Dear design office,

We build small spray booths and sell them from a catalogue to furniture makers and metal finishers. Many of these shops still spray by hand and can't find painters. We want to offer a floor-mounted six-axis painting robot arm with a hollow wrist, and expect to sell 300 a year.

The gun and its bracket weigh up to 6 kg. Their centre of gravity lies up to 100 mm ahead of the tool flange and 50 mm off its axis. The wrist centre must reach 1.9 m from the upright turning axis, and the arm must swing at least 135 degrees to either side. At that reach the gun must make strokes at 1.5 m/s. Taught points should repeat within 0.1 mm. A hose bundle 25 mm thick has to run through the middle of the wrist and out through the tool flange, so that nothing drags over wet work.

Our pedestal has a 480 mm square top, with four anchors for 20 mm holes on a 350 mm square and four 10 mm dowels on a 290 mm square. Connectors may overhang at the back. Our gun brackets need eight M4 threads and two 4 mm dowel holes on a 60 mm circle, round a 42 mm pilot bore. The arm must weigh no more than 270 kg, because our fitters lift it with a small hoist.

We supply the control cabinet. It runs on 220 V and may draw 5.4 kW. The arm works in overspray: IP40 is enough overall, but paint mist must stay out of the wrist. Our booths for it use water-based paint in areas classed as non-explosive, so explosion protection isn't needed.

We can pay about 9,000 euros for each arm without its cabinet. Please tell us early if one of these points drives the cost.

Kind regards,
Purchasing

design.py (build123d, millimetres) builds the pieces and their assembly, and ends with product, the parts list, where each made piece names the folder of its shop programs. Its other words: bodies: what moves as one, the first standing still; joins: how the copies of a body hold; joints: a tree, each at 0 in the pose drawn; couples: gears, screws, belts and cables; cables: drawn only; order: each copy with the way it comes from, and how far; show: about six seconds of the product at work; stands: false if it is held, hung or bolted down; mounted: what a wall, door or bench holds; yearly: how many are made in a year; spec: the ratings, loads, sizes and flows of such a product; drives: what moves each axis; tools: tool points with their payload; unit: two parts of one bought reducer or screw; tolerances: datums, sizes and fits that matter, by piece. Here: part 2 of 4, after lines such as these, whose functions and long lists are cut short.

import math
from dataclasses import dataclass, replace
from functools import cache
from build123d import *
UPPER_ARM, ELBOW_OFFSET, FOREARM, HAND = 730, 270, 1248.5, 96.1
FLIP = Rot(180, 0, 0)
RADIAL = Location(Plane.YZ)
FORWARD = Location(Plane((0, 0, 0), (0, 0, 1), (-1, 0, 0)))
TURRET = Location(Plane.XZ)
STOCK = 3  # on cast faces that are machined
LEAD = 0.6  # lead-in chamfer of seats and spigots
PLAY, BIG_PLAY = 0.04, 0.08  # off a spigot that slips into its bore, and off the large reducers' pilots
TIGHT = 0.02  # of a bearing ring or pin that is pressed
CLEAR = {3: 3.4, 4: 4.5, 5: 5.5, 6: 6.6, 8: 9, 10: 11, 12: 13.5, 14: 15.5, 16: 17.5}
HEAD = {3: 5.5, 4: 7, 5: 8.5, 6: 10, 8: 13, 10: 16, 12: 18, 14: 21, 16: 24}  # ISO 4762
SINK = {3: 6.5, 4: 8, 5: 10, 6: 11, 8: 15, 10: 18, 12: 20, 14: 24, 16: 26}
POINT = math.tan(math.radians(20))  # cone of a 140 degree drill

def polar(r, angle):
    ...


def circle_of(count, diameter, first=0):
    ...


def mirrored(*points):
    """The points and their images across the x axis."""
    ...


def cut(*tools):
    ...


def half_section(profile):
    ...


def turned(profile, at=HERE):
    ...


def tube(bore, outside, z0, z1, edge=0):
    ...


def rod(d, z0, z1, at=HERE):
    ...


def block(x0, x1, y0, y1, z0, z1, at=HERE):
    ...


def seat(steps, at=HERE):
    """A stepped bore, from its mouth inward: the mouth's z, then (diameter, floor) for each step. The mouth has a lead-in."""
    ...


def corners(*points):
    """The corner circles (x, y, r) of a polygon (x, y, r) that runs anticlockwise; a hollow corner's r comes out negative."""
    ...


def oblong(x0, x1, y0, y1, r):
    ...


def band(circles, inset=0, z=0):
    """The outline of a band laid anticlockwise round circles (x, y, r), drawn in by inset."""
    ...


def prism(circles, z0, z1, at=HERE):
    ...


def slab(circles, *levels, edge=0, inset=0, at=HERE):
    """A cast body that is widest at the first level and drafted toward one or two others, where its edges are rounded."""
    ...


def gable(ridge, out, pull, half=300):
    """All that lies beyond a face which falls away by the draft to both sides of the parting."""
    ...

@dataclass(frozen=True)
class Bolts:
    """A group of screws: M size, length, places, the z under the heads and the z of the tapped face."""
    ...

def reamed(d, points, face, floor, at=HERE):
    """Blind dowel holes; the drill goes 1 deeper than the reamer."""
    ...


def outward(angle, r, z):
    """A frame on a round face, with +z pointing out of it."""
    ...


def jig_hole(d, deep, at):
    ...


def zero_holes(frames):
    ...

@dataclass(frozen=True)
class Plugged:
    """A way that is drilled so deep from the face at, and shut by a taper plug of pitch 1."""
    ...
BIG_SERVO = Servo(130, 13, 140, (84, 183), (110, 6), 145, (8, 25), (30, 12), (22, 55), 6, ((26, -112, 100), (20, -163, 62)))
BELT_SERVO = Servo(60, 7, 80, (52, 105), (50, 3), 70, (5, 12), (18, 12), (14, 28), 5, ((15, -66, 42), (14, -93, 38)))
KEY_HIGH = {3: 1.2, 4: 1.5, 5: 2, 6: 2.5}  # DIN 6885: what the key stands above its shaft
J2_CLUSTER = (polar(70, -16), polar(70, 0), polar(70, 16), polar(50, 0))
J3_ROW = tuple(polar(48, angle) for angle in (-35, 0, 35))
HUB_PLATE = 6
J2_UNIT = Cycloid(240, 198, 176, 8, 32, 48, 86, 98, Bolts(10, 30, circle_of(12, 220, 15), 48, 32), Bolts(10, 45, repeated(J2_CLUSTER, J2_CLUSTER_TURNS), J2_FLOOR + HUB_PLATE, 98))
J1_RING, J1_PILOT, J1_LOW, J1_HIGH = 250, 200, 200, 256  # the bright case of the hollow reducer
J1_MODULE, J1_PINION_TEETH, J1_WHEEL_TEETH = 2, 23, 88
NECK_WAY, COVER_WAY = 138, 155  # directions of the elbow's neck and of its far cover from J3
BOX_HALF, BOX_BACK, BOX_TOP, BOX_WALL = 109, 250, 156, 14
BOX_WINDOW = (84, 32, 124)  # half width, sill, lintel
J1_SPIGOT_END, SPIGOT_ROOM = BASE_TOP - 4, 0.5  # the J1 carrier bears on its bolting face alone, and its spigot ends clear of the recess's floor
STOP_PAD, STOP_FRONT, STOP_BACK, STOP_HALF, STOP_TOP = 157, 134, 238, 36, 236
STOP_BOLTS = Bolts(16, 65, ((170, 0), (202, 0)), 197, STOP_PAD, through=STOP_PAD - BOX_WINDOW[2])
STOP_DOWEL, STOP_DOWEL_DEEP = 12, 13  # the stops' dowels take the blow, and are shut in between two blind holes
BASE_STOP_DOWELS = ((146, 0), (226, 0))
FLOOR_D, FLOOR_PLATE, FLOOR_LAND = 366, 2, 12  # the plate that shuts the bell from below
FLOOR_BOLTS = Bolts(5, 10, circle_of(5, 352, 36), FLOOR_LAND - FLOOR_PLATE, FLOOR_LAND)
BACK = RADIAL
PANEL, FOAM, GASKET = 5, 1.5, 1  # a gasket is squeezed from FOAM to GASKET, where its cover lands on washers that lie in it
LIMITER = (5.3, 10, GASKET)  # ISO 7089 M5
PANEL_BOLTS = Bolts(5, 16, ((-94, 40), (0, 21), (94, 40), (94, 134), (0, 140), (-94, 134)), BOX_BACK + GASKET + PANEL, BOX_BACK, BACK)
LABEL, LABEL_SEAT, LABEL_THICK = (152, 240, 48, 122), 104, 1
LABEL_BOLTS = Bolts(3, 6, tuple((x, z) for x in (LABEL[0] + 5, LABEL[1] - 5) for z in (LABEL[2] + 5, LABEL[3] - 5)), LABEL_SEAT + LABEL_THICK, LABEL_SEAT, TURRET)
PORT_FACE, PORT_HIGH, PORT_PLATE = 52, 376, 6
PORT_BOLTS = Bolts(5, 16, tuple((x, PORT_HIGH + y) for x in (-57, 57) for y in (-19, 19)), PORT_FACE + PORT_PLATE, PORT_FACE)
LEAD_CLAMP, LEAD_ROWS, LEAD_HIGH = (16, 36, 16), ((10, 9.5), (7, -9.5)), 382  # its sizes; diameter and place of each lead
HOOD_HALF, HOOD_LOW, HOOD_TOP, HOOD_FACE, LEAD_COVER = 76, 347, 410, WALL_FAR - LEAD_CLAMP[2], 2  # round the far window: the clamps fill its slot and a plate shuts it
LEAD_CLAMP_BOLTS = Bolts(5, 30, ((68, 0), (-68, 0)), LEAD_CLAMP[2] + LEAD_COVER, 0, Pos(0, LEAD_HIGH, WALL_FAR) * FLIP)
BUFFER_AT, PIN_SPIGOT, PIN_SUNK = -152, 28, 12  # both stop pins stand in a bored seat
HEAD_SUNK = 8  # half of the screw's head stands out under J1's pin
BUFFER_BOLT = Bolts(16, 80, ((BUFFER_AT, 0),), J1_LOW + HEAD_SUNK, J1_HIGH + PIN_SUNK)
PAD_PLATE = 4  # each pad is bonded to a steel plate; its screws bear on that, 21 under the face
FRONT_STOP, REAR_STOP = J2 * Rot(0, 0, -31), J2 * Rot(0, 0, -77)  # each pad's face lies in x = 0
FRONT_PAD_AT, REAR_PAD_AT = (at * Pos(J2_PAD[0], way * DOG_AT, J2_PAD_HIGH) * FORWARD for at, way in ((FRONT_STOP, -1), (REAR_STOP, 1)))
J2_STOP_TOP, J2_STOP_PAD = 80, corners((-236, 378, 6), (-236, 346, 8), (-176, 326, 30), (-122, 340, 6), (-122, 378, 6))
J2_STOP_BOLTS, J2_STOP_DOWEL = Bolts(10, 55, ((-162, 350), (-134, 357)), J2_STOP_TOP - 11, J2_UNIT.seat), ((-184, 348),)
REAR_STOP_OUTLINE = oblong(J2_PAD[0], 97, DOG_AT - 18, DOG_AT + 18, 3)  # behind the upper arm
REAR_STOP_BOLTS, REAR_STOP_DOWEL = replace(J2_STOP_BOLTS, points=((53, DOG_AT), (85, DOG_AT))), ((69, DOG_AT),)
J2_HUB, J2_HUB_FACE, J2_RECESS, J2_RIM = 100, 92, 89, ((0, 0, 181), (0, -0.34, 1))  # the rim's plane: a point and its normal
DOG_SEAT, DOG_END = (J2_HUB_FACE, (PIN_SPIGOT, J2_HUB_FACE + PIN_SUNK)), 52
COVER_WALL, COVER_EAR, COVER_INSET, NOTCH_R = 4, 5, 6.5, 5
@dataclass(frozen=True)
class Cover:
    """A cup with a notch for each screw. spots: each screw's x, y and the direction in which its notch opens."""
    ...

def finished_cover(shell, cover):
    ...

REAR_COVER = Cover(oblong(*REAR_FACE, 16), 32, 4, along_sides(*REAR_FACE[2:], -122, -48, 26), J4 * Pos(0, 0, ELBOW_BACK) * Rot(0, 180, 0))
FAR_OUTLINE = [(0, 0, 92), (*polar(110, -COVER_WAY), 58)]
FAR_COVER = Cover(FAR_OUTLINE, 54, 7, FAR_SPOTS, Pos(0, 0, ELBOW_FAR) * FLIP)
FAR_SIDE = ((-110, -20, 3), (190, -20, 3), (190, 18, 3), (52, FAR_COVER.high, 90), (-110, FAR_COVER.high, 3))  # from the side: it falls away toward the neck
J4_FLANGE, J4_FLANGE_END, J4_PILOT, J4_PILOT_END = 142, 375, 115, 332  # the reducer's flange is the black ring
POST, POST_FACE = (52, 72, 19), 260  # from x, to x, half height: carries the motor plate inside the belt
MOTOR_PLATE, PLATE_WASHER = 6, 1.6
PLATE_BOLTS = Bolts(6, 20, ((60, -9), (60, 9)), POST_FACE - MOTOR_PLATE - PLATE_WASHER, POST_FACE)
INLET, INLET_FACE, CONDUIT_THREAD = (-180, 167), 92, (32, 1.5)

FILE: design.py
def make_rear_cover():
    return finished_cover(REAR_COVER.shell(), REAR_COVER)


@cache
def far_cover_shell():
    shells = []
    for inset, edge in ((0, FAR_COVER.edge), (COVER_WALL, 2.5)):
        with BuildPart() as shell:
            add(slab(FAR_OUTLINE, -STOCK, 2 * FAR_COVER.high, inset=inset))
            add(prism(corners(*FAR_SIDE), -100, 100, Rot(0, 0, -COVER_WAY) * TURRET * Pos(0, -inset)), mode=Mode.INTERSECT)
            across = Axis((0, 0, 0), (*polar(1, 90 - COVER_WAY), 0))
            fillet([e for e in shell.edges() - shell.edges().filter_by(across) if all(v.Z > 0 for v in e.vertices())], edge)
        shells.append(shell.part.solid())
    return FAR_COVER.shell(*shells)


def make_far_cover():
    return finished_cover(far_cover_shell(), FAR_COVER)


# ---------------------------------------------------------------- forearm root (axial frame)
ROOT_BACK, RING_D, RING_BACK, RING_FRONT, ROOT_FRONT = J4_FLANGE_END + 1, 130, 378, 393, 665
ROOT_BORE, ROOT_BELLY = 52, 68
ROOT_SHAPE = ((70, 400), (68, 412), (61, 432), (57, 455), (55, 520), (53, 600), (54, 652))  # radius, z
FLUTES = ((412, 72), (436, 53), (466, 44), (520, 43), (590, 43), (632, 43), (656, 56))  # z, radius of the flute's floor
FLUTE_R, FLUTE_TURNS = 56, range(30, 360, 60)
ROOT_SEAT, ROOT_SPIGOT = (ROOT_BACK, (RING_D, RING_FRONT)), (70, 4)  # the ring's seat behind, and the spigot's diameter and height in front
ROOT_BOLTS = Bolts(6, 25, circle_of(6, 118, 30), RING_FRONT + 13, RING_FRONT, through=RING_FRONT - RING_BACK)
NECK_CIRCLE = 95
NECK_BOLTS = Bolts(5, 25, circle_of(6, NECK_CIRCLE, 30), ROOT_FRONT - 11, ROOT_FRONT)
DRIVER_HOLE, DRIVER_END = 8, 480  # a long driver reaches the front screws through the flare and along the flutes
DOWEL, DOWEL_DEEP, RING_DOWEL, NECK_DOWEL = (5, 12), 7, ((59, 0),), ((46, 0),)
ROOT_ZERO = [outward(180, ROOT_SHAPE[0][0], ROOT_SHAPE[0][1])]
ROOT_NOTCHES = ((ROOT_BOLTS, 40), (NECK_BOLTS, 30))  # with the length of each screw's notch
NOTCH_CORNER = 4


def root_notches(bolts, length):
    """The notches above the axis, as (outline in x and z, floor y); those below are their images."""
    z0, z1 = sorted((bolts.seat, bolts.seat + math.copysign(length, bolts.seat - bolts.face)))
    half, notches = HEAD[bolts.size] / 2 + NOTCH_CORNER, []
    for x, y in (p for p in bolts.points if p[1] > 0):
        x0, x1 = x - half - (20 if x < -1 else 0), x + half + (20 if x > 1 else 0)
        notches.append((oblong(x0, x1, z0, z1, NOTCH_CORNER), min(y - HEAD[bolts.size] / 2 - 0.5, NECK_CIRCLE / 2)))
    return notches


@cache
def root_form():
    rear, front = ROOT_BACK - 5, ROOT_FRONT + 8
    curve = [(r, 0, z) for r, z in ROOT_SHAPE]
    rest = [curve[-1], (curve[-1][0], 0, front), (0, 0, front), (0, 0, rear), (curve[0][0], 0, rear), curve[0]]
    flute = Solid.make_loft([Pos(r + FLUTE_R, 0, z) * Wire.make_circle(FLUTE_R) for z, r in FLUTES])
    with BuildPart() as form:
        revolve(Face(Wire([Edge.make_spline(curve, [(0, 0, 1), (0, 0, 1)]), *(Edge.make_line(a, b) for a, b in zip(rest, rest[1:]))])), Axis.Z)
        for turn in FLUTE_TURNS:
            cut(Rot(0, 0, turn) * flute)
        cut(gable((0, 0, rear + 0.5), (0, 0, -1), (0, 1, 0)), gable((0, 0, front - 0.5), (0, 0, 1), (0, 1, 0)))
    return form.part


def root_room():
    skirt, r, belly = RING_D / 2 - STOCK, ROOT_BORE / 2, ROOT_BELLY / 2
    return turned([(0, ROOT_BACK - 45), (skirt, ROOT_BACK - 40), (skirt, RING_FRONT - STOCK), (r, RING_FRONT - STOCK), (r, RING_FRONT + 10), (belly, RING_FRONT + 30),
                   (belly, ROOT_FRONT - 35), (r, ROOT_FRONT - 15), (r, ROOT_FRONT + 45), (0, ROOT_FRONT + 48)])


def make_forearm_root():
    r, high = (ROOT_SPIGOT[0] - PLAY) / 2, ROOT_SPIGOT[1]
    with BuildPart() as root:
        add(root_form())
        cut(root_room())
        cut(rod(150, ROOT_BACK - 10, ROOT_BACK), seat(ROOT_SEAT))
        cut(turned([(0, ROOT_FRONT + high), (r, ROOT_FRONT + high, LEAD), (r, ROOT_FRONT), (70, ROOT_FRONT), (70, ROOT_FRONT + 12), (0, ROOT_FRONT + 12)]))
        cut(*(Rot(0, 0, turn) * prism(outline, -75, -floor, TURRET) for group in ROOT_NOTCHES for outline, floor in root_notches(*group) for turn in (0, 180)))
        cut(*ROOT_BOLTS.passages(), *NECK_BOLTS.passages(), *(rod(DRIVER_HOLE, RING_FRONT, DRIVER_END, Pos(p)) for p in NECK_BOLTS.points))
        cut(*reamed(DOWEL[0], RING_DOWEL, RING_FRONT, RING_FRONT + DOWEL_DEEP), *reamed(DOWEL[0], NECK_DOWEL, ROOT_FRONT, ROOT_FRONT - DOWEL_DEEP), *zero_holes(ROOT_ZERO))
    return root.part


# ---------------------------------------------------------------- forearm body and cover (axial frame)
COLLAR_R, COLLAR_END, PIPE_R, PIPE_WALL, PIPE_END = 54, 700, 44, 7, 990
BAY_HALF, BAY_START, BAY_END, BAY_BACK, BAY_FLOOR, BAY_WALL, END_WALL = 63, 690, 1061.5, 46, 54, 7, 22
SEAM_AT, SEAM_SLOPE, SEAM_LONG = (65, 0, 697), 10, 366
SEAM = Location(Plane(SEAM_AT, (math.sin(math.radians(SEAM_SLOPE)), 0, math.cos(math.radians(SEAM_SLOPE))), (math.cos(math.radians(SEAM_SLOPE)), 0, -math.sin(math.radians(SEAM_SLOPE)))))
HOOD_SIDE = ((-7.5, -30, 3), (SEAM_LONG + 16, -30, 3), (SEAM_LONG - 20, 38, 8), (66, 88, 16), (4, 16, 20))  # the long cover from the side
LONG_SPOTS = tuple((x, way * (BAY_HALF - COVER_INSET), way * turn) for x, turn in ((9, 135), (198, 90), (SEAM_LONG - 10, 45)) for way in (-1, 1))
LONG_COVER = Cover(oblong(0, SEAM_LONG, -BAY_HALF, BAY_HALF, 5), 92, 5, LONG_SPOTS, SEAM * Pos(0, 0, GASKET), GASKET)
BULKHEAD, BULKHEAD_WALL = Pos(0, 0, 752) * Rot(0, -45, 0), 8  # a cast wall across the pipe parts the hoses before it from the leads behind it
LEAD_WINDOW, HOSE_WINDOW, HOSE_WINDOW_HALF = oblong(-20, 20, 714, 775, 12), oblong(-75, -15, 730, 850, 6), 22  # into the bay, and out on the far side
DRIVE_X, MOTOR_Y = 88, 30  # the wrist's shafts lie this far off the J4 axis, and the two motors this far to each side of them
MOTOR_WINDOW = oblong(DRIVE_X - 23.5, DRIVE_X + 23.5, -53.5, 53.5, 5)
CASE_LONG, CASE_FOOT, HOUSING_FLANGE = 46, 11, 11
WRIST_BOLTS = Bolts(5, 70, mirrored((53, 36), (117, 38)), BAY_END + CASE_LONG + HOUSING_FLANGE, BAY_END)
FOOT_BOLTS = Bolts(5, 25, mirrored((118, 13)), BAY_END + CASE_FOOT, BAY_END)  # at the foot of two flutes; they hold the gear case while the wrist goes on
WRIST_DOWELS = mirrored((55, 18))
FOREARM_SEAT = (ROOT_FRONT, (ROOT_SPIGOT[0], ROOT_FRONT + ROOT_SPIGOT[1] + 1))


@cache
def forearm_form():
    pull = (0, 1, 0)
    trough = [(0, 0, PIPE_R), (BAY_BACK + 9, 10 - BAY_HALF, 10), (150, 5 - BAY_HALF, 5), (150, BAY_HALF - 5, 5), (BAY_BACK + 9, BAY_HALF - 10, 10)]
    nose = corners((BAY_BACK + 1.5, -BAY_HALF, 9), (155, -BAY_HALF, 5), (155, BAY_HALF, 5), (BAY_BACK + 1.5, BAY_HALF, 9), (BAY_BACK, 0, 60))
    with BuildPart() as form:
        add(prism(trough, BAY_START, PIPE_END + 1))
        cut(gable((0, 0, PIPE_END), (0, 0, 1), pull), gable((0, 0, BAY_START + 0.5), (0, 0, -1), pull))
        add(prism(nose, PIPE_END - 10, BAY_END + 5))
        add(turned([(0, ROOT_FRONT - 5), (COLLAR_R, ROOT_FRONT - 5), (COLLAR_R, COLLAR_END - 6), (PIPE_R - 2, COLLAR_END + 4), (0, COLLAR_END + 4)]))
        cut(gable((0, 0, ROOT_FRONT - 4), (0, 0, -1), pull), gable((0, 0, BAY_END + 4), (0, 0, 1), pull), SEAM * gable((SEAM_LONG / 2, 0, 4), (0, 0, 1), pull))
    return form.part


@cache
def forearm_rooms():
    """Two cores that never meet: the motor bay with the leads' way from the root, and the hoses' way from the far side to the wrist."""
    inside, bay = PIPE_R - PIPE_WALL, oblong(14, SEAM_LONG - 16, BAY_WALL - BAY_HALF, BAY_HALF - BAY_WALL, 8)
    with BuildPart() as inlet:
        add(turned([(0, ROOT_FRONT - 48), (ROOT_BORE / 2, ROOT_FRONT - 45), (ROOT_BORE / 2, COLLAR_END - 5), (inside, COLLAR_END + 8), (inside, 800), (0, 800)]))
        add(prism(LEAD_WINDOW, 10, BAY_FLOOR + 2, RADIAL))
        cut(block(-200, 200, -70, 70, -BULKHEAD_WALL / 2, 200, BULKHEAD))
    with BuildPart() as leads:
        add(prism(bay, -90, 6, SEAM))
        cut(block(-60, BAY_FLOOR, -70, 70, 600, 1100), block(0, 150, -70, 70, BAY_END - END_WALL, 1100))
        cut(*(rod(12, -13, 8, SEAM * Pos(p)) for p in LONG_COVER.bolts.points))
        add([prism(bay, 2, 32, SEAM), inlet.part])
    with BuildPart() as hoses:
        add(turned([(0, COLLAR_END), (inside, COLLAR_END), (inside, PIPE_END + 28), (0, PIPE_END + 31)]))
        add(slab(HOSE_WINDOW, 0, -HOSE_WINDOW_HALF, HOSE_WINDOW_HALF, edge=5, at=TURRET))
        cut(block(-200, 200, -70, 70, -200, BULKHEAD_WALL / 2, BULKHEAD))
    return leads.part, hoses.part


def make_forearm_body():
    with BuildPart() as body:
        add(forearm_form())
        cut(*forearm_rooms())
        cut(block(-30, 400, -70, 70, 0, 20, SEAM), rod(2 * COLLAR_R + 4, ROOT_FRONT - 10, ROOT_FRONT), block(30, 150, -70, 70, BAY_END, BAY_END + 10))
        cut(seat(FOREARM_SEAT), prism(MOTOR_WINDOW, BAY_END - END_WALL - 2, BAY_END))
        cut(*NECK_BOLTS.tapped(), *WRIST_BOLTS.tapped(), *FOOT_BOLTS.tapped(), *LONG_COVER.bolts.on(LONG_COVER.at).tapped())
        cut(*reamed(DOWEL[0], WRIST_DOWELS, BAY_END, BAY_END - DOWEL_DEEP), *reamed(DOWEL[0], NECK_DOWEL, ROOT_FRONT, ROOT_FRONT + DOWEL_DEEP))
    return body.part


@cache
def long_cover_shell():
    side = corners(*HOOD_SIDE)
    shells = []
    for inset, edge in ((0, LONG_COVER.edge), (COVER_WALL, 2)):
        with BuildPart() as shell:
            extrude(Face(Plane.XZ * band(side, inset)), 70, both=True)
            add(slab(oblong(-30, SEAM_LONG + 30, -BAY_HALF, BAY_HALF, 5), -STOCK, 100, inset=inset), mode=Mode.INTERSECT)
            fillet([e for e in shell.edges() if abs(e.center().Y) > 45 and e.center().Z > 0], edge)
        shells.append(shell.part.solid())
    return LONG_COVER.shell(*shells)


def long_gasket_outlines():
    """The outline, and the window with an ear round each screw."""
    with BuildSketch() as window:
        add(Face(band(LONG_COVER.outline, BAY_WALL)))
        with Locations(*LONG_COVER.bolts.points):
            Circle(8, mode=Mode.SUBTRACT)
    return Face(band(LONG_COVER.outline)), window.sketch


def make_long_gasket():
    outline, window = long_gasket_outlines()
    with BuildPart() as gasket:
        extrude(outline, FOAM)
        extrude(window, FOAM, mode=Mode.SUBTRACT)
        cut(*(rod(LIMITER[1], 0, FOAM, Pos(p)) for p in LONG_COVER.bolts.points))
    return gasket.part


def make_long_cover():
    return finished_cover(long_cover_shell(), LONG_COVER)


# ---------------------------------------------------------------- gear teeth
PRESSURE = math.radians(20)
SPUR_BACKLASH, BEVEL_BACKLASH = 0.06, 0.01  # off each tooth in the wrist: the spur teeth stay as hardened; the bevel sets come lapped in pairs, and shims set their mesh


def half_tooth(module, teeth, r, backlash):
    """Half the angle that an involute tooth takes up at radius r."""
    base = module * teeth / 2 * math.cos(PRESSURE)
    roll = math.acos(min(base / r, 1))
    return (math.pi / 2 - backlash / module) / teeth + math.tan(PRESSURE) - PRESSURE - math.tan(roll) + roll


def tooth_gap(module, teeth, place, backlash):
    """The outline of one gap; place(r, angle from its middle) gives its points."""
    pitch = module * teeth / 2
    root, start, out = pitch - 1.25 * module, max(pitch * math.cos(PRESSURE), pitch - 1.25 * module), pitch + 1.3 * module
    flanks = [[place(r, way * (math.pi / teeth - half_tooth(module, teeth, r, backlash))) for r in (root, start, (3 * start + pitch) / 4, pitch, (pitch + out) / 2, out)] for way in (1, -1)]
    edges = [Edge.make_spline(flank[1:]) for flank in flanks] + [Edge.make_line(flanks[0][k], flanks[1][k]) for k in (0, -1)]
    return Wire(edges + [Edge.make_line(*flank[:2]) for flank in flanks if start > root])


@dataclass(frozen=True)
class Spur:
    """Spur teeth from z0 to z1, one of them on +x."""
    module: float
    teeth: int
    z0: float
    z1: float
    backlash: float = 0.1  # off each tooth

    @property
    def tip(self):
        return self.module * (self.teeth + 2) / 2

    def gaps(self):
        outline = tooth_gap(self.module, self.teeth, lambda r, a: Vector(r * math.cos(a), r * math.sin(a), self.z0 - 0.01), self.backlash)
        gap = Solid.extrude(Face(outline), (0, 0, self.z1 - self.z0 + 0.02))
        return [Rot(0, 0, (k + 0.5) * 360 / self.teeth) * gap for k in range(self.teeth)]


def keyway(width, bore, z0, z1):
    return block(0, bore / 2 + KEY_HIGH[width] + 0.3, -width / 2 - 0.01, width / 2 + 0.01, z0, z1)


def bevel_gear(module, teeth, mate, width, body):
    """A straight bevel gear with its cone's apex at the origin and a tooth on +x. body: its half section from heel to toe."""
    cone = math.atan2(teeth, mate)
    distance, virtual = module * math.hypot(teeth, mate) / 2, teeth / math.cos(cone)
    along, up = Vector(math.sin(cone), 0, -math.cos(cone)), Vector(math.cos(cone), 0, math.sin(cone))
    toe = 1 - width / distance
    rim = [(along * distance + up * (module * high)) * share for high, share in ((-1.6, toe), (1, toe), (1, 1), (-1.6, 1))]

    def on_back_cone(r, a):
        p = along * distance + up * (r - module * virtual / 2)
        return p.rotate(Axis.Z, math.degrees(a / math.cos(cone)))
    gap = Solid.make_loft([tooth_gap(module, virtual, lambda r, a: on_back_cone(r, a) * share, BEVEL_BACKLASH) for share in (toe - 0.02, 1.02)], ruled=True)
    with BuildPart() as gear:
        revolve(half_section([(p.X, p.Z) for p in rim] + body), Axis.Z)
        cut(*(Rot(0, 0, (k + 0.5) * 360 / teeth) * gap for k in range(teeth)))
    return gear.part


def lathe_piece(profile, *cuts):
    with BuildPart() as piece:
        revolve(half_section(profile), Axis.Z)
        if cuts:
            cut(*cuts)
    return piece.part


def flat_piece(outline, thick, holes=(), windows=()):
    """A laser-cut plate on z = 0: its outline, round holes (x, y, d) and other windows."""
    with BuildPart() as plate:
        with BuildSketch():
            add(Face(band(outline)))
            for x, y, d in holes:
                with Locations((x, y)):
                    Circle(d / 2, mode=Mode.SUBTRACT)
            for window in windows:
                add(Face(band(window)), mode=Mode.SUBTRACT)
        extrude(amount=thick)
    return plate.part


def holes_for(bolts):
    return [(x, y, CLEAR[bolts.size]) for x, y in bolts.points]


# ---------------------------------------------------------------- small pieces of base, turret and upper arm
PANEL_OUTLINE = oblong(-103, 103, 13, 148, 6)
SOCKETS, SOCKET_CUTOUT, SOCKET_SCREWS = ((-49, 98), (49, 98)), (66, 35), (83, 32)  # size 10B bulkhead housings
SOCKET_BOLTS = Bolts(4, 8, tuple((x + SOCKET_SCREWS[0] / 2 * i, y + SOCKET_SCREWS[1] / 2 * j) for x, y in SOCKETS for i in (-1, 1) for j in (-1, 1)), PANEL + 4, PANEL, through=PANEL)
BOARD, BOARD_AT, BOARD_THICK, STANDOFF = (96, 36), (-20, 54), 1.6, (4.2, 10)
BOARD_HOLES = tuple((x * (BOARD[0] / 2 - 4), y * (BOARD[1] / 2 - 4)) for x in (-1, 1) for y in (-1, 1))
BOARD_PLUGS, CELL_PEGS = ((-32, -10), (32, -10)), ((-23.25, 11, 2.64), (23.25, -1, 2.64))  # the pegs of an AA holder, Keystone 2460
STANDOFFS = tuple((BOARD_AT[0] + x, BOARD_AT[1] + y) for x, y in BOARD_HOLES)
BOARD_BOLTS = Bolts(3, 6, STANDOFFS, PANEL - STANDOFF[1] - BOARD_THICK, PANEL - STANDOFF[1])
EARTH_BOLT = Bolts(5, 6, ((60, 52),), -1, 0, through=PANEL)
PANEL_AT = BACK * Pos(0, 0, BOX_BACK + GASKET)
BOARD_FRAME = PANEL_AT * Pos(*BOARD_AT, BOARD_BOLTS.face) * FLIP
PANEL_WINDOWS = [oblong(x - SOCKET_CUTOUT[0] / 2, x + SOCKET_CUTOUT[0] / 2, y - SOCKET_CUTOUT[1] / 2, y + SOCKET_CUTOUT[1] / 2, 2) for x, y in SOCKETS]


def make_connector_plate():
    with BuildPart() as plate:
        add(flat_piece(PANEL_OUTLINE, PANEL, holes_for(PANEL_BOLTS) + [(x, y, STANDOFF[0]) for x, y in STANDOFFS], PANEL_WINDOWS))
        cut(*SOCKET_BOLTS.tapped(), *EARTH_BOLT.tapped())
    return plate.part


PANEL_GASKET_WINDOW = oblong(-BOX_WINDOW[0], BOX_WINDOW[0], *BOX_WINDOW[1:], 10)


def make_connector_gasket():
    return flat_piece(PANEL_OUTLINE, FOAM, [(x, y, LIMITER[1]) for x, y in PANEL_BOLTS.points], [PANEL_GASKET_WINDOW])


def make_battery_board():
    return flat_piece(oblong(-BOARD[0] / 2, BOARD[0] / 2, -BOARD[1] / 2, BOARD[1] / 2, 2), BOARD_THICK, [*((x, y, 3.2) for x, y in BOARD_HOLES), *CELL_PEGS])


LABEL_OUTLINE = oblong(*LABEL, 2)


def make_name_plate():
    return flat_piece(LABEL_OUTLINE, LABEL_THICK, holes_for(LABEL_BOLTS))


STOP_OUTLINE = corners(*mirrored((STOP_BACK, STOP_HALF, 4), (STOP_FRONT, STOP_HALF, 4)))


def make_base_stop():
    with BuildPart() as stop:
        extrude(Face(band(STOP_OUTLINE, z=STOP_PAD)), STOP_TOP - STOP_PAD)
        cut(*STOP_BOLTS.passages(STOP_TOP), *reamed(STOP_DOWEL, BASE_STOP_DOWELS, STOP_PAD, STOP_PAD + STOP_DOWEL_DEEP))
    return stop.part


def make_floor_plate():
    return flat_piece([(0, 0, FLOOR_D / 2)], FLOOR_PLATE, holes_for(FLOOR_BOLTS))


def make_lead_cover():
    return flat_piece(oblong(-HOOD_HALF, HOOD_HALF, LEAD_HIGH - HOOD_TOP + 1, LEAD_HIGH - HOOD_LOW - 1, 4), LEAD_COVER, holes_for(LEAD_CLAMP_BOLTS))


CABLE_TUBE_D, CABLE_TUBE_TOP = 60, 340
TUBE_LAND, TUBE_GROOVE = (30.95, 198), (29.45, 191.5, 194.2)  # in the carrier's bore: radius and top; O-ring groove: floor radius, from, to
TUBE_FLANGE_TOP = J1_SPIGOT_END - 0.2  # the flange is shut in under the carrier, and the O-ring keeps the tube from turning
CABLE_TUBE = [(27, 182, 1), (40 - PLAY / 2, 182, LEAD), (40 - PLAY / 2, TUBE_FLANGE_TOP), (TUBE_LAND[0], TUBE_FLANGE_TOP), (*TUBE_LAND, 0.5), (CABLE_TUBE_D / 2, TUBE_LAND[1]), (CABLE_TUBE_D / 2, CABLE_TUBE_TOP, 1), (27, CABLE_TUBE_TOP, 1)]


def make_cable_tube():
    r, z0, z1 = TUBE_GROOVE
    return lathe_piece(CABLE_TUBE, turned(tube(2 * r, 70, z0, z1)))


CENTRE_TEETH = Spur(J1_MODULE, J1_WHEEL_TEETH, 284, 300)
CENTRE_JOURNAL = (70 + TIGHT) / 2
CENTRE_GEAR = [(34, 284, LEAD), (CENTRE_TEETH.tip, 284), (CENTRE_TEETH.tip, 300), (37.5, 300, 1), (37.5, 308), (CENTRE_JOURNAL, 308), (CENTRE_JOURNAL, 318, LEAD), (32, 318, LEAD), (32, 288), (34, 288)]
CENTRE_BOLTS = Bolts(5, 25, circle_of(6, 87), CENTRE_TEETH.z1, CENTRE_TEETH.z0, through=12)


def make_centre_gear():
    return lathe_piece(CENTRE_GEAR, *CENTRE_TEETH.gaps(), *CENTRE_BOLTS.passages())


PINION_TEETH = Spur(J1_MODULE, J1_PINION_TEETH, 43, 62)
J1_PINION = [(11, 12, LEAD), (19, 12, LEAD), (19, PINION_TEETH.z0, 1), (PINION_TEETH.tip, PINION_TEETH.z0), (PINION_TEETH.tip, PINION_TEETH.z1), (11, PINION_TEETH.z1, LEAD)]
J1_KEYWAY = keyway(BIG_SERVO.key, BIG_SERVO.shaft[0], 11, 63)


def make_j1_pinion():
    return lathe_piece(J1_PINION, *PINION_TEETH.gaps(), J1_KEYWAY)


STOP_PIN_D, BUFFER, DOG_FLANGE = 36, (50, 48), (52, 10)  # the sleeve's diameter and length; diameter and height of the foot of J2's pin


def pin_profile(long, *foot):
    """A stop pin from its free end to its seat, and the spigot beyond."""
    bore, spigot, end = CLEAR[BUFFER_BOLT.size] / 2, (PIN_SPIGOT - PLAY) / 2, long + PIN_SUNK - 0.5
    return [(bore, 0, LEAD), (STOP_PIN_D / 2, 0, LEAD), *foot, (spigot, long), (spigot, end, LEAD), (bore, end, LEAD)]


BUFFER_LONG, DOG_LONG = J1_HIGH - J1_LOW, J2_HUB_FACE - DOG_END
HEAD_ROOM = SINK[BUFFER_BOLT.size] / 2
STOP_PIN = [(HEAD_ROOM, 0, LEAD), *pin_profile(BUFFER_LONG, (STOP_PIN_D / 2, BUFFER_LONG))[1:], (CLEAR[BUFFER_BOLT.size] / 2, HEAD_SUNK), (HEAD_ROOM, HEAD_SUNK)]
SHOULDER_PIN = pin_profile(DOG_LONG, (STOP_PIN_D / 2, DOG_LONG - DOG_FLANGE[1]), (DOG_FLANGE[0] / 2, DOG_LONG - DOG_FLANGE[1], 1), (DOG_FLANGE[0] / 2, DOG_LONG))


def make_stop_pin():
    return lathe_piece(STOP_PIN)


def make_shoulder_pin():
    return lathe_piece(SHOULDER_PIN)


STOP_FACE = [tuple((FRONT_PAD_AT * Pos(0, y)).position)[:2] for y in (18, -18)]
J2_STOP = corners((*STOP_FACE[0], 3), (*STOP_FACE[1], 3), (-178, 330, 40), (-120, 343, 6), (-120, 377, 3), (-172, 364, 100))
J2_PAD_BOLTS = Bolts(5, 12, ((-10, 0), (10, 0)), PAD_PLATE, 0)

def stop_block(outline, bolts, dowel, pad_at):
    with BuildPart() as stop:
        extrude(Face(band(outline, z=J2_UNIT.seat)), J2_STOP_TOP - J2_UNIT.seat)
        cut(*bolts.passages(J2_STOP_TOP), *J2_PAD_BOLTS.on(pad_at).tapped(), *reamed(STOP_DOWEL, dowel, J2_UNIT.seat, J2_UNIT.seat + STOP_DOWEL_DEEP))
    return stop.part


def make_shoulder_stop():
    return stop_block(J2_STOP, J2_STOP_BOLTS, J2_STOP_DOWEL, FRONT_PAD_AT)


def make_rear_stop():
    return stop_block(REAR_STOP_OUTLINE, REAR_STOP_BOLTS, REAR_STOP_DOWEL, REAR_STOP.inverse() * REAR_PAD_AT)


PORT_OUTLINE = oblong(-64, 64, PORT_HIGH - 29, PORT_HIGH + 29, 4)
PORT_THREAD = Bolts(CONDUIT_THREAD[0], 10, ((0, PORT_HIGH),), PORT_PLATE, PORT_PLATE, through=PORT_PLATE, fine=CONDUIT_THREAD[1])


def make_conduit_plate():
    with BuildPart() as plate:
        add(flat_piece(PORT_OUTLINE, PORT_PLATE, holes_for(PORT_BOLTS)))
        cut(*PORT_THREAD.tapped())
    return plate.part


J2_WASHER = [(*J2_CLUSTER[k], 11) for k in (0, 1, 2, 3)]
J3_WASHER = [(x, y, 13) for x, y in J3_ROW]
J2_WASHER_HOLES, J3_WASHER_HOLES = [(*p, CLEAR[10]) for p in J2_CLUSTER], [(*p, CLEAR[14]) for p in J3_ROW]


def make_shoulder_washer_plate():
    return flat_piece(J2_WASHER, HUB_PLATE, J2_WASHER_HOLES)


def make_elbow_washer_plate():
    return flat_piece(J3_WASHER, HUB_PLATE, J3_WASHER_HOLES)


# ---------------------------------------------------------------- J4 drive (axial frame)
BELT_PITCH, BELT_LONG, BELT_WIDE, BELT_BACK, BELT_LINE = 5, 450, 9, 1.7, 0.57  # HTD 5M
MOTOR_TEETH, REDUCER_TEETH, GROOVE = 30, 60, (3, 2.2)
MOTOR_PULLEY_R, REDUCER_PULLEY_R = (round(teeth * BELT_PITCH / (2 * math.pi) - BELT_LINE, 2) for teeth in (MOTOR_TEETH, REDUCER_TEETH))
BELT_CENTRES, BELT_AT = 109.9, 271.5
J4_MOTOR = Pos(BELT_CENTRES, 0, POST_FACE - MOTOR_PLATE) * Rot(0, 0, 180)
J4_INPUT, J4_OUTPUT, J4_HOLLOW = (50, 318), (106, 381), 36  # diameter and z of the reducer's input and output faces
MOTOR_PULLEY = [(7, 12, 0.5), (12, 12, 0.5), (12, 15), (27, 15), (27, 16.5), (MOTOR_PULLEY_R, 16.5), (MOTOR_PULLEY_R, 28.5), (7, 28.5, 0.5)]
PULLEY_BOLTS = Bolts(3, 20, circle_of(6, 43), J4_INPUT[1] - 14, J4_INPUT[1])
REDUCER_PULLEY = [(26, 270.5, 0.5), (REDUCER_PULLEY_R, 270.5), (REDUCER_PULLEY_R, 281.5), (50, 281.5), (50, 283), (31, 283), (31, J4_INPUT[1] + 2, 0.5), (J4_INPUT[0] / 2, J4_INPUT[1] + 2, 0.5),
                  (J4_INPUT[0] / 2, J4_INPUT[1]), (J4_HOLLOW / 2, J4_INPUT[1]), (J4_HOLLOW / 2, PULLEY_BOLTS.seat), (26, PULLEY_BOLTS.seat)]
MOTOR_PULLEY_KEYWAY = keyway(BELT_SERVO.key, BELT_SERVO.shaft[0], 11, 30)
MOTOR_GROOVES, REDUCER_GROOVES = (MOTOR_TEETH, MOTOR_PULLEY_R, 16.5, 28.5), (REDUCER_TEETH, REDUCER_PULLEY_R, 270.5, 281.5)


def belt_grooves(teeth, r, z0, z1):
    wide, deep = GROOVE
    groove = prism([(r - deep + wide / 2, 0, wide / 2), (r + 2, 0, wide / 2)], z0, z1)
    return [Rot(0, 0, k * 360 / teeth) * groove for k in range(teeth)]


def make_motor_pulley():
    return lathe_piece(MOTOR_PULLEY, *belt_grooves(*MOTOR_GROOVES), MOTOR_PULLEY_KEYWAY)


def make_reducer_pulley():
    return lathe_piece(REDUCER_PULLEY, *belt_grooves(*REDUCER_GROOVES), *PULLEY_BOLTS.passages())


PLATE_OUTLINE = oblong(50, BELT_CENTRES + 32, -32, 32, 4)
PLATE_SLOTS = [[(x - 2, y, CLEAR[6] / 2), (x + 2, y, CLEAR[6] / 2)] for x, y in PLATE_BOLTS.points]
PLATE_HOLES = [(BELT_CENTRES, 0, BELT_SERVO.pilot[0] + 0.4)]
PLATE_TAPS = BELT_SERVO.bolts(MOTOR_PLATE).on(Pos(BELT_CENTRES, 0))


def make_motor_plate():
    with BuildPart() as plate:
        add(flat_piece(PLATE_OUTLINE, MOTOR_PLATE, PLATE_HOLES, PLATE_SLOTS))
        cut(*PLATE_TAPS.tapped())
    return plate.part


RING_R, SLEEVE_SEAT, SLEEVE_BORE, SLEEVE_D = (RING_D - BIG_PLAY) / 2, RING_FRONT - 3, 25, 33  # the sleeve carries the wrist's leads and nothing else
J4_RING = [(J4_OUTPUT[0] / 2, RING_BACK, LEAD), (RING_R, RING_BACK, LEAD), (RING_R, RING_FRONT, LEAD), (32, RING_FRONT, LEAD), (32, SLEEVE_SEAT), (SLEEVE_D / 2 + 0.1, SLEEVE_SEAT, 0.5),
           (SLEEVE_D / 2 + 0.1, J4_OUTPUT[1]), (J4_OUTPUT[0] / 2, J4_OUTPUT[1])]
RING_BOLTS = Bolts(5, 16, circle_of(12, 94, 15), RING_FRONT - 5.5, J4_OUTPUT[1])
CABLE_SLEEVE = [(SLEEVE_BORE / 2, 262, 1), (SLEEVE_D / 2, 262, 0.5), (SLEEVE_D / 2, SLEEVE_SEAT), (31.9, SLEEVE_SEAT), (31.9, RING_FRONT), (SLEEVE_BORE / 2, RING_FRONT, 1)]


def make_j4_ring():
    return lathe_piece(J4_RING, *RING_BOLTS.passages(6), *ROOT_BOLTS.tapped(), *reamed(DOWEL[0], RING_DOWEL, RING_FRONT, RING_FRONT - DOWEL_DEEP))


def make_cable_sleeve():
    return lathe_piece(CABLE_SLEEVE)


# ---------------------------------------------------------------- wrist gear case and shafts (z forward, on the shafts' axis, zero on J5)
DRIVE = Pos(0, 0, DRIVE_X) * FORWARD
IN_DRIVE = Pos(-DRIVE_X, 0, -FOREARM)  # the forearm's frame, as the shafts have it
CASE_BACK = BAY_END - FOREARM
CASE_FRONT = CASE_BACK + CASE_LONG
CASE_FLOOR = CASE_BACK + CASE_FOOT
CASE_INNER, CASE_OUTER, CASE_HALF = 47, 123, 57
CASE_OUTLINE = corners(*mirrored((CASE_OUTER - DRIVE_X, CASE_HALF, 13), (-20, CASE_HALF, 13), (CASE_INNER - DRIVE_X, 42, 13)))
CASE_POCKET = oblong(-22.5, 22.5, -48, 48, 7)
CASE_FLUTES = [[(x - DRIVE_X + out, y, 6) for out in (1, 15)] for x, y in FOOT_BOLTS.points]
GEARHEAD_PILOT, GEARHEAD_SHAFT = 26, (10, CASE_BACK + 3, CASE_BACK + 26)  # a round planetary head of size 40: its pilot, and its shaft's diameter, shoulder and end
GEARMOTOR_BOLTS = Bolts(4, 16, circle_of(4, 34, 45), CASE_FLOOR, CASE_BACK)  # driven from the gear room into the head's face, before the case goes on the forearm
GEARHEAD_BOLTS = replace(GEARMOTOR_BOLTS, points=tuple((x, y + way * MOTOR_Y) for way in (-1, 1) for x, y in GEARMOTOR_BOLTS.points))
CASE_BOLTS = (replace(WRIST_BOLTS, seat=BAY_END + CASE_LONG).on(IN_DRIVE), FOOT_BOLTS.on(IN_DRIVE))
CASE_DOWELS = tuple((x - DRIVE_X, y) for x, y in WRIST_DOWELS)
TAIL_BEARING = (6, 19, 6)
TAIL_BACK = CASE_FLOOR - TAIL_BEARING[2]
TAIL_SEAT = (CASE_FLOOR, (TAIL_BEARING[1] - TIGHT / 2, TAIL_BACK), (16, TAIL_BACK - 1))
FOREARM_EARTH = Bolts(5, 6, ((17, 0),), CASE_BACK - 1, CASE_BACK)
CASE_PLUG = Bolts(8, 8, ((0, CASE_BACK + 24),), CASE_HALF - 1, CASE_HALF - 1, TURRET, through=9, fine=1)


def make_gear_case():
    with BuildPart() as case:
        extrude(Face(band(CASE_OUTLINE, z=CASE_BACK)), CASE_LONG)
        extrude(Face(band(CASE_POCKET, z=CASE_FLOOR)), CASE_LONG, mode=Mode.SUBTRACT)
        cut(*(prism(flute, CASE_FLOOR, CASE_FRONT) for flute in CASE_FLUTES))
        cut(seat(TAIL_SEAT), *(seat((CASE_BACK, (GEARHEAD_PILOT, CASE_FLOOR + 1)), Pos(0, way * MOTOR_Y)) for way in (-1, 1)))
        cut(*(hole for bolts in (GEARHEAD_BOLTS, *CASE_BOLTS) for hole in bolts.passages()))
        cut(*reamed(DOWEL[0], CASE_DOWELS, CASE_BACK, CASE_BACK + DOWEL_DEEP), *reamed(DOWEL[0], CASE_DOWELS, CASE_FRONT, CASE_FRONT - DOWEL_DEEP))
        cut(*FOREARM_EARTH.tapped(), *CASE_PLUG.tapped(), rod(SINK[8], 0, 2, CASE_PLUG.places(CASE_PLUG.seat)[0]))
    return case.part


SPUR_WIDE, TOOTH_LEAD = 8, 0.8  # the chamfer on the teeth's ends leads them into mesh
J5_SPUR, J6_SPUR = (Spur(1, 40, z, z + SPUR_WIDE, SPUR_BACKLASH) for z in (-154.5, -171))
J5_MOTOR_SPUR, J6_MOTOR_SPUR = (replace(wheel, teeth=20) for wheel in (J5_SPUR, J6_SPUR))
# Each motor pinion ends in a hardened journal, which runs in a needle bearing in the wrist housing, so that its teeth lie between two bearings.
NEEDLE_BEARING, JOURNAL_R, PINION_HUB_R = (10, 14, 10), 4.995, 8.5
JOURNAL_END, PINION_BORE_END = CASE_FRONT + NEEDLE_BEARING[2] - 0.5, GEARHEAD_SHAFT[2] + 1
PINION_KEYWAY = keyway(3, GEARHEAD_SHAFT[0], CASE_BACK, PINION_BORE_END)
KEYWAY_RUN_OUT = (outward(0, PINION_HUB_R, PINION_BORE_END), 4, 5)  # a cross hole, in which the keyway ends: its place, diameter and depth
OPPOSITE = Rot(0, 0, 180) * RADIAL
PINION_SET = Bolts(3, 3, ((0, CASE_BACK + 9),), PINION_HUB_R, PINION_HUB_R, OPPOSITE, through=4)


def pinion_profile(spur, *neck):
    """neck: the corners between the teeth and the journal."""
    bore, back = GEARHEAD_SHAFT[0] / 2, GEARHEAD_SHAFT[1]
    core, floor = bore - 0.1, PINION_BORE_END + 2.5
    return [(bore, back, 0.4), (PINION_HUB_R, back, 0.4), (PINION_HUB_R, spur.z0), (spur.tip, spur.z0, TOOTH_LEAD), (spur.tip, spur.z1, TOOTH_LEAD), *neck,
            (JOURNAL_R, JOURNAL_END, 0.8), (0, JOURNAL_END), (0, floor + core * POINT), (core, floor), (core, PINION_BORE_END), (bore, PINION_BORE_END)]


MOTOR_PINION = pinion_profile(J5_MOTOR_SPUR, (JOURNAL_R, J5_SPUR.z1))
J6_MOTOR_PINION = pinion_profile(J6_MOTOR_SPUR, (PINION_HUB_R, J6_SPUR.z1), (PINION_HUB_R, J5_SPUR.z1, 0.4), (JOURNAL_R, J5_SPUR.z1))


def pinion_piece(profile, spur):
    at, d, deep = KEYWAY_RUN_OUT
    return lathe_piece(profile, *spur.gaps(), PINION_KEYWAY, jig_hole(d, deep, at), *PINION_SET.tapped())


def make_motor_pinion():
    return pinion_piece(MOTOR_PINION, J5_MOTOR_SPUR)


def make_j6_motor_pinion():
    return pinion_piece(J6_MOTOR_PINION, J6_MOTOR_SPUR)


# The hollow shaft's angular contact bearings stand back to back on two steel spacers of one length, so they have the preload that is ground into their rings.
# A locknut clamps the inner rings and the retainer the outer ones. The shim before them moves the whole set, and so sets the mesh of J5 alone.
SHAFT_BEARING, SPACER_LONG, RETAINER_GAP, SHIM = (17, 35, 10), 56, 0.5, 0.5
SPACER_BACK = CASE_FRONT - RETAINER_GAP + SHAFT_BEARING[2]
SHAFT_BEARINGS = (SPACER_BACK + SPACER_LONG, CASE_FRONT - RETAINER_GAP)  # their rear faces
NOSE_BEARING = SHAFT_BEARINGS[0] + SHAFT_BEARING[2]  # the front face of the front one
INNER_SPACER, OUTER_SPACER = (tube(*sizes, SPACER_BACK, SHAFT_BEARINGS[0], 0.3) for sizes in ((17.2, 22), (30, 34.8)))
SHAFT_R, WHEEL_BORE_R, NOSE_R = SHAFT_BEARING[0] / 2 + 0.005, SHAFT_BEARING[0] / 2 - 0.01, 8  # the spur wheel is pressed on over its key, and the bevel pinion on the nose
J5_HEEL, J5_TOE, LOCKNUT, RELIEF = NOSE_BEARING + 3, -30.5, (15, 25, 5), 1.5  # locknut KM 2; the threads of both shafts have a pitch of 1, and end in a relief
HOLLOW_END = J5_SPUR.z0 - LOCKNUT[2] - 0.5
# The inner shaft has a thrust washer at each end of the hollow one. A wave washer draws it back on a shim of its own, which sets the mesh of J6.
THRUST_WASHER, WAVE_ROOM, WHEEL_NUT = (10.1, 16, 1), 1, (8, 13, 4)  # the nut's thread, flats and height
J6_HEEL, J6_HUB_END = J5_TOE + THRUST_WASHER[2] + SHIM, HOLLOW_END - THRUST_WASHER[2] - WAVE_ROOM
INNER_R, INNER_NOSE, INNER_BUSH = 4.995, -20.5, (10.04, 12, 12)  # the bush's bore once it is pressed in, its seat and its length
INNER_HEX, WHEEL_HEX, J6_SHOULDER = 8, 8.15, J6_HUB_END - 2.5  # the bevel pinion is pressed on its hexagon; the spur wheel slips on, and the nut clamps it to the shoulder
J5_SPUR_WHEEL = [(WHEEL_BORE_R, J5_SPUR.z0, 0.4), (J5_SPUR.tip, J5_SPUR.z0, TOOTH_LEAD), (J5_SPUR.tip, J5_SPUR.z1, TOOTH_LEAD), (13, J5_SPUR.z1, 0.8), (13, SHAFT_BEARINGS[1] - 1), (11.3, SHAFT_BEARINGS[1] - 1),
                 (11.3, SHAFT_BEARINGS[1]), (WHEEL_BORE_R, SHAFT_BEARINGS[1], 0.4)]
J6_SPUR_WHEEL = [(4, J6_SPUR.z0, 0.4), (J6_SPUR.tip, J6_SPUR.z0, TOOTH_LEAD), (J6_SPUR.tip, J6_SPUR.z1, TOOTH_LEAD), (9, J6_SPUR.z1), (9, J6_HUB_END, 0.4), (5.005, J6_HUB_END, 0.3), (5.005, J6_SHOULDER), (4, J6_SHOULDER)]
J5_KEY, J5_KEY_SPAN = 3, (-152, -142)
J5_KEYWAY, J5_KEY_FLOOR = keyway(J5_KEY, SHAFT_BEARING[0], J5_SPUR.z0 - 1, CASE_FRONT + 1), SHAFT_BEARING[0] / 2 + KEY_HIGH[J5_KEY] - J5_KEY


def key_outline(wide, z0, z1):
    return [(0, z0 + wide / 2, wide / 2), (0, z1 - wide / 2, wide / 2)]


def hexagon(across):
    return circle_of(6, across / math.cos(math.radians(30)))


def hex_hole(across, z0, z1):
    return Solid.extrude(Face(Wire.make_polygon([(x, y, z0) for x, y in hexagon(across)])), (0, 0, z1 - z0))


def make_j5_spur_wheel():
    return lathe_piece(J5_SPUR_WHEEL, *J5_SPUR.gaps(), J5_KEYWAY)


def make_j6_spur_wheel():
    return lathe_piece(J6_SPUR_WHEEL, *J6_SPUR.gaps(), hex_hole(WHEEL_HEX, J6_SPUR.z0, J6_HUB_END))


def make_inner_spacer():
    return lathe_piece(INNER_SPACER)


def make_outer_spacer():
    return lathe_piece(OUTER_SPACER)


HOLLOW_THREAD, INNER_THREAD = (LOCKNUT[0], HOLLOW_END, J5_SPUR.z0), (WHEEL_NUT[0], CASE_FLOOR + 0.7, J6_SPUR.z0)  # diameter, from, to
HOLLOW_SHAFT = [(5.2, HOLLOW_END, 0.2), (LOCKNUT[0] / 2, HOLLOW_END, 0.5), (LOCKNUT[0] / 2, J5_SPUR.z0 + RELIEF), (SHAFT_R, J5_SPUR.z0 + RELIEF, 0.4), (SHAFT_R, NOSE_BEARING), (10.5, NOSE_BEARING), (10.5, J5_HEEL),
                (NOSE_R + TIGHT, J5_HEEL), (NOSE_R + TIGHT, -45, 0.4), (5.2, -45, 0.3)]
TAIL_R = TAIL_BEARING[0] / 2 - 0.005  # it floats in its bearing
INNER_SHAFT = [(0, TAIL_BACK), (TAIL_R, TAIL_BACK, 0.4), (TAIL_R, INNER_THREAD[1]), (WHEEL_NUT[0] / 2, INNER_THREAD[1], 0.5), (WHEEL_NUT[0] / 2, J6_SPUR.z0 + RELIEF), (INNER_R, J6_SPUR.z0 + RELIEF, 0.5),
               (INNER_R, INNER_NOSE, 0.8), (0, INNER_NOSE)]
SHAFT_HEXES = [(corners(*((x, y, 0.5) for x, y in hexagon(across))), *span) for across, span in ((WHEEL_HEX - 0.1, (J6_SPUR.z0 + RELIEF, J6_SHOULDER)), (INNER_HEX + TIGHT, (INNER_NOSE, J6_HEEL)))]


def thread_relief(d, _, end):
    return turned(tube(d - RELIEF, d + 1, end, end + RELIEF))


def make_hollow_shaft():
    return lathe_piece(HOLLOW_SHAFT, thread_relief(*HOLLOW_THREAD), prism(key_outline(J5_KEY, *J5_KEY_SPAN), J5_KEY_FLOOR, 9, RADIAL))


def make_inner_shaft():
    return lathe_piece(INNER_SHAFT, thread_relief(*INNER_THREAD), *(rod(12, *span).cut(prism(outline, *span)) for outline, *span in SHAFT_HEXES))


RETAINER, RETAINER_THICK, RETAINER_BORE = oblong(-21.5, 21.5, -23.5, 23.5, 5), 4, 29.5
RETAINER_BOLTS = Bolts(3, 12, mirrored((17, 18), (-17, 18)), SHAFT_BEARINGS[1] - RETAINER_THICK, CASE_FRONT)  # a driver reaches them beside the spur wheels


def make_bearing_retainer():
    return flat_piece(RETAINER, RETAINER_THICK, holes_for(RETAINER_BOLTS) + [(0, 0, RETAINER_BORE)])


# ---------------------------------------------------------------- wrist housing (side frame, zero on the wrist centre)
HEAD_R, HOUSING_INNER, HOUSING_OUTER, STEM_TOP = 58, 58, 106, 111
HOUSING_END = -CASE_FRONT
FLANGE_START = HOUSING_END - HOUSING_FLANGE
STEM = corners((22.5, 0, 60), (21, 54, 4), (4, 54, 24), (-28, 31, 12), (-29, 0, 60), (-28, -31, 12), (4, -54, 24), (21, -54, 4))  # its section about the shafts: wide outside, narrow inside
LID_RECESS, HEAD_CORE = 2 * HEAD_R + 2, 78
J5_BEARING = (60, 90, 57, 70)  # bore, outside, faces
MESH_SHIM, CLAMP_GAP = 0.3, 0.2  # under each crossed roller bearing; under the piece that clamps one of its rings
J5_SEAT = (HOUSING_INNER, (J5_BEARING[1], J5_BEARING[3] + MESH_SHIM), (84, HOUSING_OUTER + 1))
LID_LEAD = (J5_SEAT[2][0], 1.2, 20)  # the lid's bore, and length and angle of the lead-in for its O-ring
SHAFT_SEAT = (CASE_FRONT, (SHAFT_BEARING[1], NOSE_BEARING + SHIM), (28.5, -34))
NEEDLE_SEAT = (CASE_FRONT, (NEEDLE_BEARING[1] - TIGHT, JOURNAL_END + 1))
BEARING_RING_BOLTS = Bolts(4, 45, circle_of(8, 101, 22.5), 97, HOUSING_INNER - CLAMP_GAP, through=7)
HEAD_DRAIN, HOUSING_ZERO = Plugged(8, outward(90, HEAD_R, DRIVE_X), HEAD_R - J5_SEAT[2][0] / 2 + 1), [outward(90, HEAD_R, 66)]
LID_THICK = 5
LID_BOLTS = Bolts(3, 8, circle_of(8, 106), HOUSING_OUTER + 3, HOUSING_OUTER)
LID_TAPS = (replace(LID_BOLTS, points=LID_BOLTS.points[1:]), replace(LID_BOLTS, points=LID_BOLTS.points[:1], through=7))
FLANGE_BOLTS = replace(WRIST_BOLTS, face=BAY_END + CASE_LONG).on(DRIVE * IN_DRIVE)


@cache
def housing_form():
    pull, more = (0, 1, 0), STOCK + 1
    with BuildPart() as form:
        add(rod(2 * HEAD_R, HOUSING_INNER - 5, STEM_TOP + 1))
        cut(gable((0, 0, HOUSING_INNER - more), (0, 0, -1), pull), gable((0, 0, STEM_TOP), (0, 0, 1), pull))
        add(prism(STEM, -FLANGE_START, 0, DRIVE))
        add(slab(oblong(FLANGE_START - more, HOUSING_END + more, CASE_INNER - more, CASE_OUTER + more, 3), 0, -CASE_HALF - STOCK, CASE_HALF + STOCK, at=TURRET))
    return form.part


def housing_room():
    return turned([(0, HOUSING_INNER - 38), (HEAD_CORE / 2, HOUSING_INNER - 35), (HEAD_CORE / 2, STEM_TOP + 35), (0, STEM_TOP + 38)])


def make_wrist_housing():
    r, long, slope = LID_LEAD[0] / 2, LID_LEAD[1], math.tan(math.radians(LID_LEAD[2]))
    with BuildPart() as housing:
        add(housing_form())
        cut(block(-70, FLANGE_START, -70, 70, 30, HOUSING_INNER), block(FLANGE_START - 20, FLANGE_START, -70, 70, STEM_TOP, 140), rod(LID_RECESS, HOUSING_OUTER, STEM_TOP + 1))
        cut(block(FLANGE_START - 5, HOUSING_END + 10, -70, 70, 30, 140).cut(prism(CASE_OUTLINE, CASE_FRONT, 0, DRIVE)))
        cut(seat(J5_SEAT), seat(SHAFT_SEAT, DRIVE), *BEARING_RING_BOLTS.passages(30), *(hole for group in LID_TAPS for hole in group.tapped()))
        cut(turned([(0, HOUSING_OUTER - long), (r, HOUSING_OUTER - long), (r + long * slope, HOUSING_OUTER), (0, HOUSING_OUTER)]))
        cut(*(seat(NEEDLE_SEAT, DRIVE * Pos(0, way * MOTOR_Y)) for way in (-1, 1)), *(prism(flute, CASE_FRONT, -FLANGE_START, DRIVE) for flute in CASE_FLUTES))
        cut(*FLANGE_BOLTS.passages(), *RETAINER_BOLTS.on(DRIVE).tapped(), *reamed(DOWEL[0], CASE_DOWELS, CASE_FRONT, CASE_FRONT + DOWEL_DEEP, DRIVE), HEAD_DRAIN.way(), *zero_holes(HOUSING_ZERO))
    return housing.part


LID_SPIGOT, LID_GROOVE = 42 - PLAY / 2, (40.85, 103, 105)  # O-ring groove: floor radius, from, to
WRIST_LID = [(0, HOUSING_OUTER), (38, HOUSING_OUTER), (38, 102.2), (LID_SPIGOT, 102.2, 0.4), (LID_SPIGOT, HOUSING_OUTER), (HEAD_R, HOUSING_OUTER), (HEAD_R, HOUSING_OUTER + LID_THICK, 1), (0, HOUSING_OUTER + LID_THICK)]
LID_NOTCHES = [[(x, y, 3.5), (1.2 * x, 1.2 * y, 3.5)] for x, y in LID_BOLTS.points]


def make_wrist_lid():
    r, z0, z1 = LID_GROOVE
    return lathe_piece(WRIST_LID, turned(tube(2 * r, 90, z0, z1)), *LID_BOLTS.passages(), *(prism(notch, LID_BOLTS.seat, 115) for notch in LID_NOTCHES))


J5_SEAL = (70, 78, 5)
BEARING_RING = [(J5_SEAL[1] / 2, 51, 0.4), (HEAD_R, 51, LEAD), (HEAD_R, BEARING_RING_BOLTS.face), (J5_BEARING[1] / 2, BEARING_RING_BOLTS.face, 0.3), (J5_BEARING[1] / 2, J5_BEARING[2]), (J5_SEAL[1] / 2, J5_BEARING[2])]


def make_bearing_ring():
    return lathe_piece(BEARING_RING, *BEARING_RING_BOLTS.tapped())


# ---------------------------------------------------------------- wrist body, J5 hub and J6 output
BODY_R, BODY_INNER, BODY_FACE, BODY_FAR, BODY_FRONT, BODY_FLOOR, MITRE_ROOM = 54, 21, 44, -47, 66, 25.5, 77
BODY_SIDE = [(0, 0, BODY_R), (-BODY_FRONT - 3, BODY_R - 2, 2), (-BODY_FRONT - 3, 2 - BODY_R, 2)]
BODY_END = corners(*mirrored((BODY_FACE, BODY_R, 1), (-26, BODY_R, 6), (BODY_FAR, 32, 6)))
J6_BEARING = (50, 80, 55, 68)
TUBE_BOSS, TUBE_BOSS_TOP = 42, 29.5  # the guard tube's seat
HUB_SEAT, J6_SEAT = (BODY_FACE, (MITRE_ROOM, BODY_FLOOR)), (BODY_FRONT, (J6_BEARING[1], J6_BEARING[2] - MESH_SHIM), (MITRE_ROOM, TUBE_BOSS_TOP), (35, BODY_INNER - 1))
BODY_PLUGS = [Plugged(8, FORWARD * outward(way, BODY_R, 42), BODY_R - MITRE_ROOM / 2 + 1) for way in (90, -90)]  # fill and drain of the mitre gears
BODY_DOWEL, BODY_DOWEL_AT, BODY_ZERO = (3, 10), ((47.5, 0),), [outward(90, BODY_R, 27)]
HUB_BOLTS = Bolts(3, 10, tuple(polar(47.5, way * angle) for angle in (18, 54, 90, 126) for way in (1, -1)), BODY_FACE + 2.8, BODY_FACE)
HUB_NOTCHES = [[(x, y, 3.5), (1.2 * x, 1.2 * y, 3.5)] for x, y in HUB_BOLTS.points]  # their heads show at the hub's rim
CAP_BACK, CAP_TOP = BODY_FRONT + CLAMP_GAP, 78
CAP_BOLTS = Bolts(4, 20, mirrored((34, 45), (-27, 42)), CAP_TOP, BODY_FRONT)


def make_wrist_body():
    with BuildPart() as body:
        extrude(Face(band(BODY_SIDE, z=BODY_FAR)), BODY_FACE - BODY_FAR)
        add(prism(BODY_END, -BODY_R - 1, BODY_FRONT, FORWARD), mode=Mode.INTERSECT)
        cut(block(-BODY_INNER, 60, -60, 60, -60, BODY_INNER))
        cut(seat(HUB_SEAT), seat(J6_SEAT, FORWARD), *HUB_BOLTS.tapped(), *CAP_BOLTS.on(FORWARD).tapped())
        cut(turned(tube(TUBE_BOSS, MITRE_ROOM, BODY_FLOOR, TUBE_BOSS_TOP), FORWARD), *(plugged.way() for plugged in BODY_PLUGS))
        cut(*reamed(BODY_DOWEL[0], BODY_DOWEL_AT, BODY_FACE, BODY_FACE - BODY_DOWEL[1] / 2), *zero_holes(BODY_ZERO))
    return body.part


CROSS_BEARING, CROSS_BEARINGS = (15, 28, 7), (46, 77)  # the cross shaft's two bearings, and their lower faces
CROSS_R, CROSS_LAND = CROSS_BEARING[0] / 2, (CROSS_BEARINGS[0] + CROSS_BEARING[2], CROSS_BEARINGS[1])
HUB_END, HUB_BOSS, HUB_TOP = J5_BEARING[3] + SHIM, 34, CROSS_BEARINGS[1] + CROSS_BEARING[2]  # a shim, picked to stand proud of the hub's end, clamps the bearing's inner ring
